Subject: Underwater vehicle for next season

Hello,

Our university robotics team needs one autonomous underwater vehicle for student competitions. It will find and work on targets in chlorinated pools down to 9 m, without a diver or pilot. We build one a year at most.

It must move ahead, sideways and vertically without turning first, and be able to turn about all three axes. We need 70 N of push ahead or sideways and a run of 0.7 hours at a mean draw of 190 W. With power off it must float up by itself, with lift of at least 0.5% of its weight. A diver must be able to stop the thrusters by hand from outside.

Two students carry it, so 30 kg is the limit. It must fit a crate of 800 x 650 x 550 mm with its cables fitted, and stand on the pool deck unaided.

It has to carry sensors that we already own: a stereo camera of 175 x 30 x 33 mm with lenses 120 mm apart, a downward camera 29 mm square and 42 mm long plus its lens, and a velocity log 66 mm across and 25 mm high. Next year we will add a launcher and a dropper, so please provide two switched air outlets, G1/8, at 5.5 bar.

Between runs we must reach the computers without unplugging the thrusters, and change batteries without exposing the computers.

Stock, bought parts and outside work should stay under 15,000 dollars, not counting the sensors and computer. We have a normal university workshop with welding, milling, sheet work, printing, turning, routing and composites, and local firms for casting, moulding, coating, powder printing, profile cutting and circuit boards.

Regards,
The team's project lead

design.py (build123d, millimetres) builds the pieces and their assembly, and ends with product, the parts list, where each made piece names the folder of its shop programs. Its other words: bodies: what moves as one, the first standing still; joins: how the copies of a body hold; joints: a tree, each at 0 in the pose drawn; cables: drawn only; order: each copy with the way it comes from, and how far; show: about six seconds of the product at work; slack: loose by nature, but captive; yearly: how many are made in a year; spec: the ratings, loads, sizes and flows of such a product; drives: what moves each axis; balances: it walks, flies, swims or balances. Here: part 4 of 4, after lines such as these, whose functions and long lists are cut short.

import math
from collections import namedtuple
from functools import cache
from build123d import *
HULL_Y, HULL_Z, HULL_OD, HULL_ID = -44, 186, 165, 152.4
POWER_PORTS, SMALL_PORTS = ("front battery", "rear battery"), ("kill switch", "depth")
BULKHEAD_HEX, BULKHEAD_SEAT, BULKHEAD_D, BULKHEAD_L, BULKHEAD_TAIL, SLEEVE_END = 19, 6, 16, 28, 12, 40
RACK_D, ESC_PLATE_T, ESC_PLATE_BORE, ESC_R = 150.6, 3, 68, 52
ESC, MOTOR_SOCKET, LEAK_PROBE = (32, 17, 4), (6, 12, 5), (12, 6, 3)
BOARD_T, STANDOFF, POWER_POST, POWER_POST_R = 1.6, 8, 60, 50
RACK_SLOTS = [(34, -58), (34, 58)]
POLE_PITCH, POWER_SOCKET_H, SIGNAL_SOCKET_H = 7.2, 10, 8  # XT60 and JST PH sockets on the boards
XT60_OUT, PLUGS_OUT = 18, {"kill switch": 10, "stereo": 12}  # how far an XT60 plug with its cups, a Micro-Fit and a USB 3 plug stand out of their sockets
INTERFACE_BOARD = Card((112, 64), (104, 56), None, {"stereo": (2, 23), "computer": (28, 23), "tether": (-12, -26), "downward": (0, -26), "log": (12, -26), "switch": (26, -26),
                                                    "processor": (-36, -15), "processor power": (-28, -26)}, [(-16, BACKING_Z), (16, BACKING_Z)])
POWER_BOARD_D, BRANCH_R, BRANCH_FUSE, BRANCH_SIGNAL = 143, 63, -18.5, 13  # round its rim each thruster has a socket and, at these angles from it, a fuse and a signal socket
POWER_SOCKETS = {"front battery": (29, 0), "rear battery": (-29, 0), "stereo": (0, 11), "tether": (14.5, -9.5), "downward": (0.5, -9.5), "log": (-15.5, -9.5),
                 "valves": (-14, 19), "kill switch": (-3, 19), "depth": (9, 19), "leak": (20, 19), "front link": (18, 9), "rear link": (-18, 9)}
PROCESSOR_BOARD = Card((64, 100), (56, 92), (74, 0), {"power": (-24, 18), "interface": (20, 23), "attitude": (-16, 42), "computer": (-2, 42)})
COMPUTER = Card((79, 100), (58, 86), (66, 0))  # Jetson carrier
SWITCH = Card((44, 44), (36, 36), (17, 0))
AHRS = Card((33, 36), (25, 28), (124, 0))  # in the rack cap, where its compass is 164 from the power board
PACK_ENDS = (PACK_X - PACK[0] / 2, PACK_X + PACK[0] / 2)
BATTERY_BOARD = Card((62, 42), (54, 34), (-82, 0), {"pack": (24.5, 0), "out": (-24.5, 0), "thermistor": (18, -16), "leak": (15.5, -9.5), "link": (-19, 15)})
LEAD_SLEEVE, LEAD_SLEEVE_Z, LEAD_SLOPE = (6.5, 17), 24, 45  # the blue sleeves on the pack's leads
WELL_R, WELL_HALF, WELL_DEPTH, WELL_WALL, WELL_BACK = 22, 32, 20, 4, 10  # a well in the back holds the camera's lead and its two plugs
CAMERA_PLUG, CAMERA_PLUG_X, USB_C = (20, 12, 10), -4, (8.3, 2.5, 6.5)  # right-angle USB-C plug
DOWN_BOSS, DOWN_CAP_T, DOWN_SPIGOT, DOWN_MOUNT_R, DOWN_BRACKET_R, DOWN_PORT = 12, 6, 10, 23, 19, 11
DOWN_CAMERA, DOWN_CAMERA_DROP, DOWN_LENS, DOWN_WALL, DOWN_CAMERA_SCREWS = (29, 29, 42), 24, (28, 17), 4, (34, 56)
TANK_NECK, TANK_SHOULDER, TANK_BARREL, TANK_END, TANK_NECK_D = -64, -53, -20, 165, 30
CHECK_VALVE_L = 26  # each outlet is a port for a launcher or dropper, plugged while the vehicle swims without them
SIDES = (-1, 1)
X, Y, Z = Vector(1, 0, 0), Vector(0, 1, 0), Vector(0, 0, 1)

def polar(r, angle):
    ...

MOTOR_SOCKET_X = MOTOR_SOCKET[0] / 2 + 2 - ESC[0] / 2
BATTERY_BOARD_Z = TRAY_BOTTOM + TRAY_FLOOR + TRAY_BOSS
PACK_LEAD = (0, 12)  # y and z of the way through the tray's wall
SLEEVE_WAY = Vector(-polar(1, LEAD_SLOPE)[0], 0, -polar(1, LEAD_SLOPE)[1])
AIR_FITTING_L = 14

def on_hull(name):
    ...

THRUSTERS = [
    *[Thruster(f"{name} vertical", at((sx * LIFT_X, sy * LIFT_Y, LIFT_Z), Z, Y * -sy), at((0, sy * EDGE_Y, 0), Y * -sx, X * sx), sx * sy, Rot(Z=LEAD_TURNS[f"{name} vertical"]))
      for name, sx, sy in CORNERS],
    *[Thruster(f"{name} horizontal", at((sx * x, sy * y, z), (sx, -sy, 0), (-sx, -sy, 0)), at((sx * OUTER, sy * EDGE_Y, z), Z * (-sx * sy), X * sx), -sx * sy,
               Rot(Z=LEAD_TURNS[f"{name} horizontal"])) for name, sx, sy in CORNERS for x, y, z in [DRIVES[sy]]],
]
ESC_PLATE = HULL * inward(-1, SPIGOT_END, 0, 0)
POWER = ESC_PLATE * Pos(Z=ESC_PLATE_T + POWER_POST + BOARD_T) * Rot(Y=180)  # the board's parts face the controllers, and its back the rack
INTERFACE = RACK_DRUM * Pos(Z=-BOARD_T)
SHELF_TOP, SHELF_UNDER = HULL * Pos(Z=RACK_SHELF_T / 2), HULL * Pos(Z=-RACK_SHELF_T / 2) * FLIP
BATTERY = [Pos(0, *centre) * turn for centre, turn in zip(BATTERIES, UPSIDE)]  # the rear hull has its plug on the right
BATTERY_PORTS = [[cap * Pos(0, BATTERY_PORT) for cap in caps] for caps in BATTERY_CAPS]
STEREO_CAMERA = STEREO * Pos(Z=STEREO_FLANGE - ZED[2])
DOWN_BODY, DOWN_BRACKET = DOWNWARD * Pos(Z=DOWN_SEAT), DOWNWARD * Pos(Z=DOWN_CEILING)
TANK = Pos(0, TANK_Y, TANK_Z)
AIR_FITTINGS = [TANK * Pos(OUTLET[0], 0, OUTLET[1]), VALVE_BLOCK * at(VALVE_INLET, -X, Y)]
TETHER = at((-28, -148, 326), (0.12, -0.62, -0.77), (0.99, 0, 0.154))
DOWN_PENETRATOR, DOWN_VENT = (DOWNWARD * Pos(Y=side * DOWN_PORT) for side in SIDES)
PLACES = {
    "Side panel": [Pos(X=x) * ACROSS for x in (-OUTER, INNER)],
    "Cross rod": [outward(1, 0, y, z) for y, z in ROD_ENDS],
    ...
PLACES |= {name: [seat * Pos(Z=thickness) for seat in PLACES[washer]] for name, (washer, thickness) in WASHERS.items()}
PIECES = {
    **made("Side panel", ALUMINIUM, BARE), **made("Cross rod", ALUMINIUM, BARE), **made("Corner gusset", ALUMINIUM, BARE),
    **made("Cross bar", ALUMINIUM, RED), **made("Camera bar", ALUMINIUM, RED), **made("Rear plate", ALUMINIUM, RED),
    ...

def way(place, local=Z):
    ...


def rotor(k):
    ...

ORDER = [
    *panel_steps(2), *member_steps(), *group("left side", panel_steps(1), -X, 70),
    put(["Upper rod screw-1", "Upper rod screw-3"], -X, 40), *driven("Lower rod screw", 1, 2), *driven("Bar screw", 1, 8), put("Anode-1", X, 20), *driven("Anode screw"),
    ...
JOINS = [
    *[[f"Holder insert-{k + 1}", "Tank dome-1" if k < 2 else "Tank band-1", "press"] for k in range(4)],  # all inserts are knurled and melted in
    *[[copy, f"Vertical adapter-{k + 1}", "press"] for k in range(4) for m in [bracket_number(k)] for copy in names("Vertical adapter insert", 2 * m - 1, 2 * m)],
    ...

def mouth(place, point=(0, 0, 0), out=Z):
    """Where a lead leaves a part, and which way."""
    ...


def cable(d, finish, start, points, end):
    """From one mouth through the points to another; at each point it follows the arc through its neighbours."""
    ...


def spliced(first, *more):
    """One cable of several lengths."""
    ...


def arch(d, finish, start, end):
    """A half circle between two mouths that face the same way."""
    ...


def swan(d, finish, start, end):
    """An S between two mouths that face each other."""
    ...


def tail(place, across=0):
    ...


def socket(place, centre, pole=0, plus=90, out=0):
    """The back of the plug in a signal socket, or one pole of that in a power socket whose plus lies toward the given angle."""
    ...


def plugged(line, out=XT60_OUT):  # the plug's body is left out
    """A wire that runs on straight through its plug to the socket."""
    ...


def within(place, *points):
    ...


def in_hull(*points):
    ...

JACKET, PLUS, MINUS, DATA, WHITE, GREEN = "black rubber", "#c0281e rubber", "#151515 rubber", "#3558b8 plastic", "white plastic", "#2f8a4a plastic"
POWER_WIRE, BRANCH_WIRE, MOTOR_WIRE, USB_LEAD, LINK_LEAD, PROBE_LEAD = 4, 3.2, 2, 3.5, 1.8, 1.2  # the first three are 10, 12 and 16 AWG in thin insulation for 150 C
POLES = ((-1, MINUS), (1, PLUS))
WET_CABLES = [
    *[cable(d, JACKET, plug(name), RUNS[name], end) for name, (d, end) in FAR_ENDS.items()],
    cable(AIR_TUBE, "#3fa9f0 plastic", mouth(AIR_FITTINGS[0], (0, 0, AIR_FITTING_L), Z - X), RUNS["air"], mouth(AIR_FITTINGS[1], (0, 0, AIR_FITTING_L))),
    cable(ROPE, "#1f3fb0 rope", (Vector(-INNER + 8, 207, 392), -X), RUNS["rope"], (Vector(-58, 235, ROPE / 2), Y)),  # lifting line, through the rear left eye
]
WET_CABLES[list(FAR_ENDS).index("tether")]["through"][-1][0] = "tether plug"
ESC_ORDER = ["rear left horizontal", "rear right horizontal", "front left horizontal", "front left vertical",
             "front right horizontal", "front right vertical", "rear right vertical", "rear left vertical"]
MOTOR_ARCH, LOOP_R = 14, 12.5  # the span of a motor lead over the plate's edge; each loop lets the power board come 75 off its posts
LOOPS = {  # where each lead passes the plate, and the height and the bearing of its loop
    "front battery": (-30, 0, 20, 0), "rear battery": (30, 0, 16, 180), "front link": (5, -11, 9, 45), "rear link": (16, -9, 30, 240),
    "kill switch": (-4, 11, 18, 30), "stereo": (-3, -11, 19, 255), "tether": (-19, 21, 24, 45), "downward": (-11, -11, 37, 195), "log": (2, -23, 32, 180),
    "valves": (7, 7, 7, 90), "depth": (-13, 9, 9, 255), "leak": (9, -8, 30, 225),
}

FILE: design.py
def controller_wires(name, controller, angle):
    """Three motor cores in through the plate; supply, return and PWM pass the next post to their branch, and are long enough to be plugged at the board's rim."""
    wires, top = [], ESC[2] + MOTOR_SOCKET[2]
    for across in (-1.1 * MOTOR_WIRE, 0, 1.1 * MOTOR_WIRE):
        x, aside = MOTOR_SOCKET_X - MOTOR_ARCH, Vector(way(controller, Y)) * across
        start, inward_way = tail(on_hull(name))
        wires.append(spliced(swan(MOTOR_WIRE, JACKET, (start + aside, inward_way), mouth(controller, (x, across, -ESC_PLATE_T), -Z)),
                             arch(MOTOR_WIRE, JACKET, mouth(controller, (x, across, top)), mouth(controller, (MOTOR_SOCKET_X, across, top)))))

    def round_rim(d, finish, r, heights, end):
        points = within(controller * Pos(X=-ESC_R), *[(*polar(r, turn), z) for turn, z in heights.items()])
        return cable(d, finish, mouth(controller, (r - ESC_R, ESC[1] / 2, ESC[2] / 2), Y), points, end)

    wires += [plugged(round_rim(BRANCH_WIRE, finish, BRANCH_R + 2 * pole, {25: 10, 50: 15 - pole}, socket(POWER, polar(BRANCH_R, angle), pole, angle - 90))) for pole, finish in POLES]
    return wires + [round_rim(PROBE_LEAD, WHITE, BRANCH_R - 7, {25: 12, 46: 30}, socket(POWER, polar(BRANCH_R, angle + BRANCH_SIGNAL)))]


def looped(name, d, finish, pole=0):
    """Once round its loop and to its socket; the two wires of a pair close up as they go round."""
    (x, y, height, bearing), (u, v), pitch = LOOPS[name], POWER_SOCKETS[name], d + 0.5
    loop, shift = ESC_PLATE * Pos(x, y + 1.5 * pitch * pole, height), -pitch * pole
    bend = [(*polar(LOOP_R - polar(LOOP_R, a)[0], bearing), polar(LOOP_R, a)[1]) for a in range(60, 420, 60)]
    aside = Y * shift if pole else Vector(polar(pitch, bearing + 90))
    *turn, last = [Vector(p) + aside * k / len(bend) for k, p in enumerate(bend, 1)]
    out = XT60_OUT if name in POWER_PORTS else PLUGS_OUT.get(name, 0)
    end = socket(POWER, (u, v), pole) if name in POWER_PORTS else socket(POWER, (u + 1.5 * pole, v), out=out)
    return plugged(spliced(cable(d, finish, mouth(loop), within(loop, *turn), mouth(loop, last, -Z)), swan(d, finish, mouth(loop, last), end)), out)


def pigtail(name, d, finish, pole=0, start=None):
    """From a hull fitting through the plate's opening to its loop."""
    (place, inward_way), (x, y, *_) = start or tail(on_hull(name)), LOOPS[name]
    gate = mouth(ESC_PLATE, (x, y + 1.5 * (d + 0.5) * pole, 0), -Z)
    return spliced(swan(d, finish, (place + Z * (pole * 0.55 * d), inward_way), gate), looped(name, d, finish, pole))


def probe_lead():
    start, points = mouth(PLACES["Leak probe"][0], (0, 0, LEAK_PROBE[2])), within(ESC_PLATE, (1, -66, 9), (6.5, -50, 9), (5, -34, 9))
    return spliced(cable(PROBE_LEAD, WHITE, start, points, mouth(ESC_PLATE, LOOPS["leak"][:3], -Z)), looped("leak", PROBE_LEAD, WHITE))


CAP_WIRES = [
    *[wire for k, (name, controller) in enumerate(zip(ESC_ORDER, PLACES["Speed controller"])) for wire in controller_wires(name, controller, 90 - 45 * k)],
    *[pigtail(name, POWER_WIRE, finish, pole) for name in POWER_PORTS for pole, finish in POLES],
    *[pigtail(f"{end} link", LINK_LEAD, GREEN, start=tail(on_hull(f"{end} battery"), 3.5 * side)) for end, side in zip(("front", "rear"), SIDES)],
    *[pigtail(name, 2.5, DATA) for name in ("tether", "downward", "log", "valves", "depth")], pigtail("stereo", USB_LEAD, JACKET),
    *[pigtail("kill switch", 1.6, finish, pole) for pole, finish in POLES], probe_lead(),
]

# On the rack
COMPUTER_PLACE = SHELF_TOP * Pos(*COMPUTER.at, STANDOFF)
SWITCH_PLACE, PROCESSOR_PLACE = (SHELF_UNDER * Pos(*card.at, STANDOFF) for card in (SWITCH, PROCESSOR_BOARD))
SLOT_Y = RACK_SLOTS[1][1]


def on_interface(name):
    return socket(INTERFACE, INTERFACE_BOARD.sockets[name])


def on_processor(name):
    return socket(PROCESSOR_PLACE, PROCESSOR_BOARD.sockets[name])


def on_computer(y):
    return mouth(COMPUTER_PLACE, (-COMPUTER.size[0] / 2, y, 12), -X)


def to_slot(d, finish, start, x):
    """From under the shelf round to its slot."""
    below, = in_hull((x, math.copysign(SLOT_Y, start[0].Y - HULL_Y), start[0].Z - HULL_Z))
    return arch(d, finish, start, (below, -Z))


RACK_WIRES = [
    *[cable(2.5, DATA, on_interface(name), [], mouth(SWITCH_PLACE, (-17, y, 6))) for name, y in (("tether", 10), ("downward", 0), ("log", -10))],
    swan(USB_LEAD, JACKET, on_interface("stereo"), on_computer(10)),
    swan(3, PLUS, on_interface("computer"), on_computer(28)),
    cable(2, PLUS, on_interface("switch"), in_hull((10, 22, -28), (26, 13, -27)), mouth(SWITCH_PLACE, (17, -9, 6))),
    cable(2.5, PLUS, on_interface("processor power"), in_hull((15, -27, -29), (41, -21, -31)), on_processor("power")),
    cable(1.5, "#8a8d92 plastic", on_interface("processor"), in_hull((0, -36, -20), (30, -35, -35), (80, -26, -33)), on_processor("interface")),
    cable(2, WHITE, on_processor("attitude"), in_hull((70, -40, -30), (96, -29, -31), (116, -13, -23)), mouth(SHELF_UNDER * Pos(*AHRS.at), (0, 9, 9))),
    spliced(to_slot(2.5, DATA, mouth(SWITCH_PLACE, (17, 10, 6)), 13), cable(2.5, DATA, (*in_hull((13, -SLOT_Y, 8)), Z), in_hull((13, -44.5, 21.5)), on_computer(-28))),
    spliced(to_slot(2, WHITE, on_processor("computer"), 54), arch(2, WHITE, (*in_hull((54, -SLOT_Y, 11)), Z), mouth(COMPUTER_PLACE, (0, -42, BOARD_T)))),
]


def battery_wires(hull, bulkhead, probe):
    board, front, sockets = hull * Pos(*BATTERY_BOARD.at, BATTERY_BOARD_Z), PACK_ENDS[0], BATTERY_BOARD.sockets
    wires = [cable(2, GREEN, mouth(hull, (front, -7.5, PACK_LEAD[1] - 4), -X), [], socket(board, sockets["thermistor"])),
             cable(LINK_LEAD, GREEN, mouth(bulkhead, (0, 3.5, -BULKHEAD_TAIL), -Z), within(hull, (-122, 2, 19), (-104, 7, 27), (-92, 13, 14)), socket(board, sockets["link"])),
             cable(PROBE_LEAD, WHITE, mouth(probe, (0, LEAK_PROBE[1] / 2, LEAK_PROBE[2] / 2), Y), within(hull, (-115, -10, -8), (-104, -12, 22), (-84, -11, 35), (-69, -10, 17)),
                   socket(board, sockets["leak"]))]
    for pole, finish in POLES:
        y, out = pole * POLE_PITCH / 2, socket(board, sockets["out"], pole)
        along = Vector(way(hull, X))
        crest = out[0] + (Z - along) * 3 * POWER_WIRE
        wires += [plugged(cable(POWER_WIRE, finish, mouth(hull, Vector(front, y, LEAD_SLEEVE_Z) + SLEEVE_WAY * LEAD_SLEEVE[1], SLEEVE_WAY), [], socket(board, sockets["pack"], pole))),
                  plugged(spliced(swan(POWER_WIRE, finish, tail(bulkhead, -y * 0.7), (crest, -along)), cable(POWER_WIRE, finish, (crest, along), [], out)))]
    return wires


def stereo_lead():
    """From the camera's plug once round the well to the bulkhead's, so that the camera comes out far enough to be unplugged."""
    r, turn = 12, -WELL_HALF - 2
    first, last = (mouth(place, (CAMERA_PLUG_X - CAMERA_PLUG[0] / 2, 0, -CAMERA_PLUG[2] / 2), -X) for place in PLACES["Camera plug"])

    def level(x, y, depth, out):
        return mouth(STEREO_CAMERA, (x, y, -depth), out)

    return spliced(swan(USB_LEAD, JACKET, first, level(turn, -r, 7, X)), arch(USB_LEAD, JACKET, level(turn, -r, 7, -X), level(turn, r, 10, -X)),
                   cable(USB_LEAD, JACKET, level(turn, r, 10, X), [], level(-9, r, 13, -X)), swan(USB_LEAD, JACKET, level(-9, r, 13, X), last))


CAMERA_WIRES = [stereo_lead(), swan(4, JACKET, tail(DOWN_PENETRATOR), mouth(DOWN_BRACKET, (0, 2 - DOWN_PORT, -DOWN_CAMERA_DROP)))]

# Rails
#   Battery, 14.8 V: two packs of 30 A, each through its battery board (40 A fuse, ideal diode, and a switch that opens under 12.9 and over 17.5 V, over 60 C
#     and when its leak probe is wet) and its "front battery" or "rear battery" cable to a socket, an ideal diode and a shunt of its own on the power board.
#     The cable's two signal cores are its link: a pack is on only while the first is tied to minus in the main hull, so that no open plug or port is live.
#     A diode's own gate driver turns it on in microseconds, and its body diodes carry the load meanwhile, so that braking leaves no gap in the supply.
#   Thrusters, 14.8 V, 57 A in all: the power board's three MOSFETs, its planes, and a 30 A fuse and a socket for each controller; through 0.5 A the valves.
#     The processor reads both shunts and keeps each pack to 30 A, so that four thrusters together give about 36 N each. Over 36 A in either pack, a comparator
#     opens the MOSFETs within 0.1 s, ahead of the pack's fuse, and the computers stay on. From 18.1 V a chopper burns the braking energy in 1 ohm.
#   Auxiliary, 14.8 V, 5 A fuse on the power board: through the rack plug and a diode on the interface board to computer, Ethernet switch and
#     processor board; through 1.1 A the log and the downward camera. No thruster current passes the rack plug.
#   5 V, 1 A: converter on the processor board, for the attitude unit. 3.3 V, 0.6 A: its regulator, for microcontroller, watchdog and PWM chip.
#     3.3 V, 80 mA: regulator on the power board, for the shunts' amplifiers, the leak line and its timer, and the depth sensor.
# Drivers and inputs
#   Each thruster (22 A at full thrust, 30 A peak): its own 30 A controller, by the cable of its name; the controller takes one output of the
#     PWM chip, by the ribbon and the power board. The motors commutate without sensors, and have no brake or encoder.
#   Kill switch: the 30 mA that hold the MOSFETs' gates down pass it; open, it cuts thrusters and valves and leaves the computers on. No other lead fits its socket.
#   Arm line: the microcontroller must hold it high, or both the MOSFETs and the PWM chip's outputs go off. A watchdog resets the microcontroller,
#     and so drops the line, if its heartbeat stops. The vehicle then floats up.
#   Leak line: the main hull's probe, and each battery board by the second core of its link. The processor drives up at once, in about 10 s from 9 m;
#     after 30 s or more a timer on the power board opens the MOSFETs by itself.
#   Depth sensor: an I2C bus of its own, by the ribbon. Attitude unit and computer: two serial ports. Valves: two MOSFETs, "valves" cable.
#   Stereo camera: USB 3 of the computer, "stereo" cable. Downward camera, log and tether: ports of the Ethernet switch, by the cables of their names.
#   Pack thermistor and the battery hull's leak probe: comparators of the battery board. The computer's fan is on its own carrier.
CABLES = WET_CABLES + CAP_WIRES + RACK_WIRES + CAMERA_WIRES + [wire for parts in zip(BATTERY, BATTERY_PORTS[0], PLACES["Leak probe"][1:]) for wire in battery_wires(*parts)]

# From the tank's neck to the blue tube, and from the tube through a valve to its port
AIR_WAYS = [(TANK * Pos(X=TANK_NECK + 14), AIR_FITTINGS[0] * Pos(Z=AIR_FITTING_L - 2)),
            (AIR_FITTINGS[1] * Pos(Z=AIR_FITTING_L - 2), PLACES["Check valve"][1] * Pos(Z=CHECK_VALVE_L - 10))]


def spin(**turns):
    return {t.name: 360 * turns[key] for t, key in zip(THRUSTERS, ["lift"] * 4 + ["front_left", "front_right", "rear_left", "rear_right"])}


product = {
    "name": "Student autonomous underwater vehicle",
    "yearly": 1,
    "pieces": PIECES,
    "bodies": {"frame": ["Side panel-1"], "tether plug": ["Tether plug-1", "Tether plug cap-1"], **{t.name + " rotor": rotor(k) for k, t in enumerate(THRUSTERS)}},
    "joins": JOINS,
    "joints": [
        *[{"name": t.name, "type": "hinge", "on": "frame", "moves": t.name + " rotor", "at": list(t.place.position), "axis": way(t.place, Z * t.hand)} for t in THRUSTERS],
        {"name": "tether plug", "type": "hinge", "on": "frame", "moves": "tether plug", "at": list(TETHER.position), "axis": way(TETHER), "slack": True},
    ],
    "drives": [{"joint": t.name, "by": [f"Thruster stator-{k + 1}", f"Thruster rotor-{k + 1}"], "rated": 0.45, "peak": 0.6, "speed": 21000} for k, t in enumerate(THRUSTERS)],
    "balances": True,  # it swims; on land it stands on its legs
    "cables": CABLES,
    "order": ORDER,
    "show": [
        {"move": spin(lift=-4, front_left=0, front_right=0, rear_left=0, rear_right=0), "seconds": 1.5},  # dive
        {"move": spin(lift=-6, front_left=-4, front_right=-4, rear_left=4, rear_right=4), "seconds": 1.5},  # ahead
        {"move": spin(lift=-8, front_left=-7, front_right=-1, rear_left=7, rear_right=1), "seconds": 1.5},  # turn
        {"move": spin(lift=-4, front_left=-7, front_right=-1, rear_left=7, rear_right=1), "seconds": 1.5},  # surface
    ],
    "spec": {
        "grams": 25000,
        "volts": 14.8, "watts": 190, "run_hours": 0.7, "ip": 68, "depth_m": 9, "use": "wet",
        "flows": [{"of": "air", "bar": 5.5, "in": list(start.position), "out": list(end.position), "bore": 2} for start, end in AIR_WAYS],  # 200 bar before the regulators
    },
}
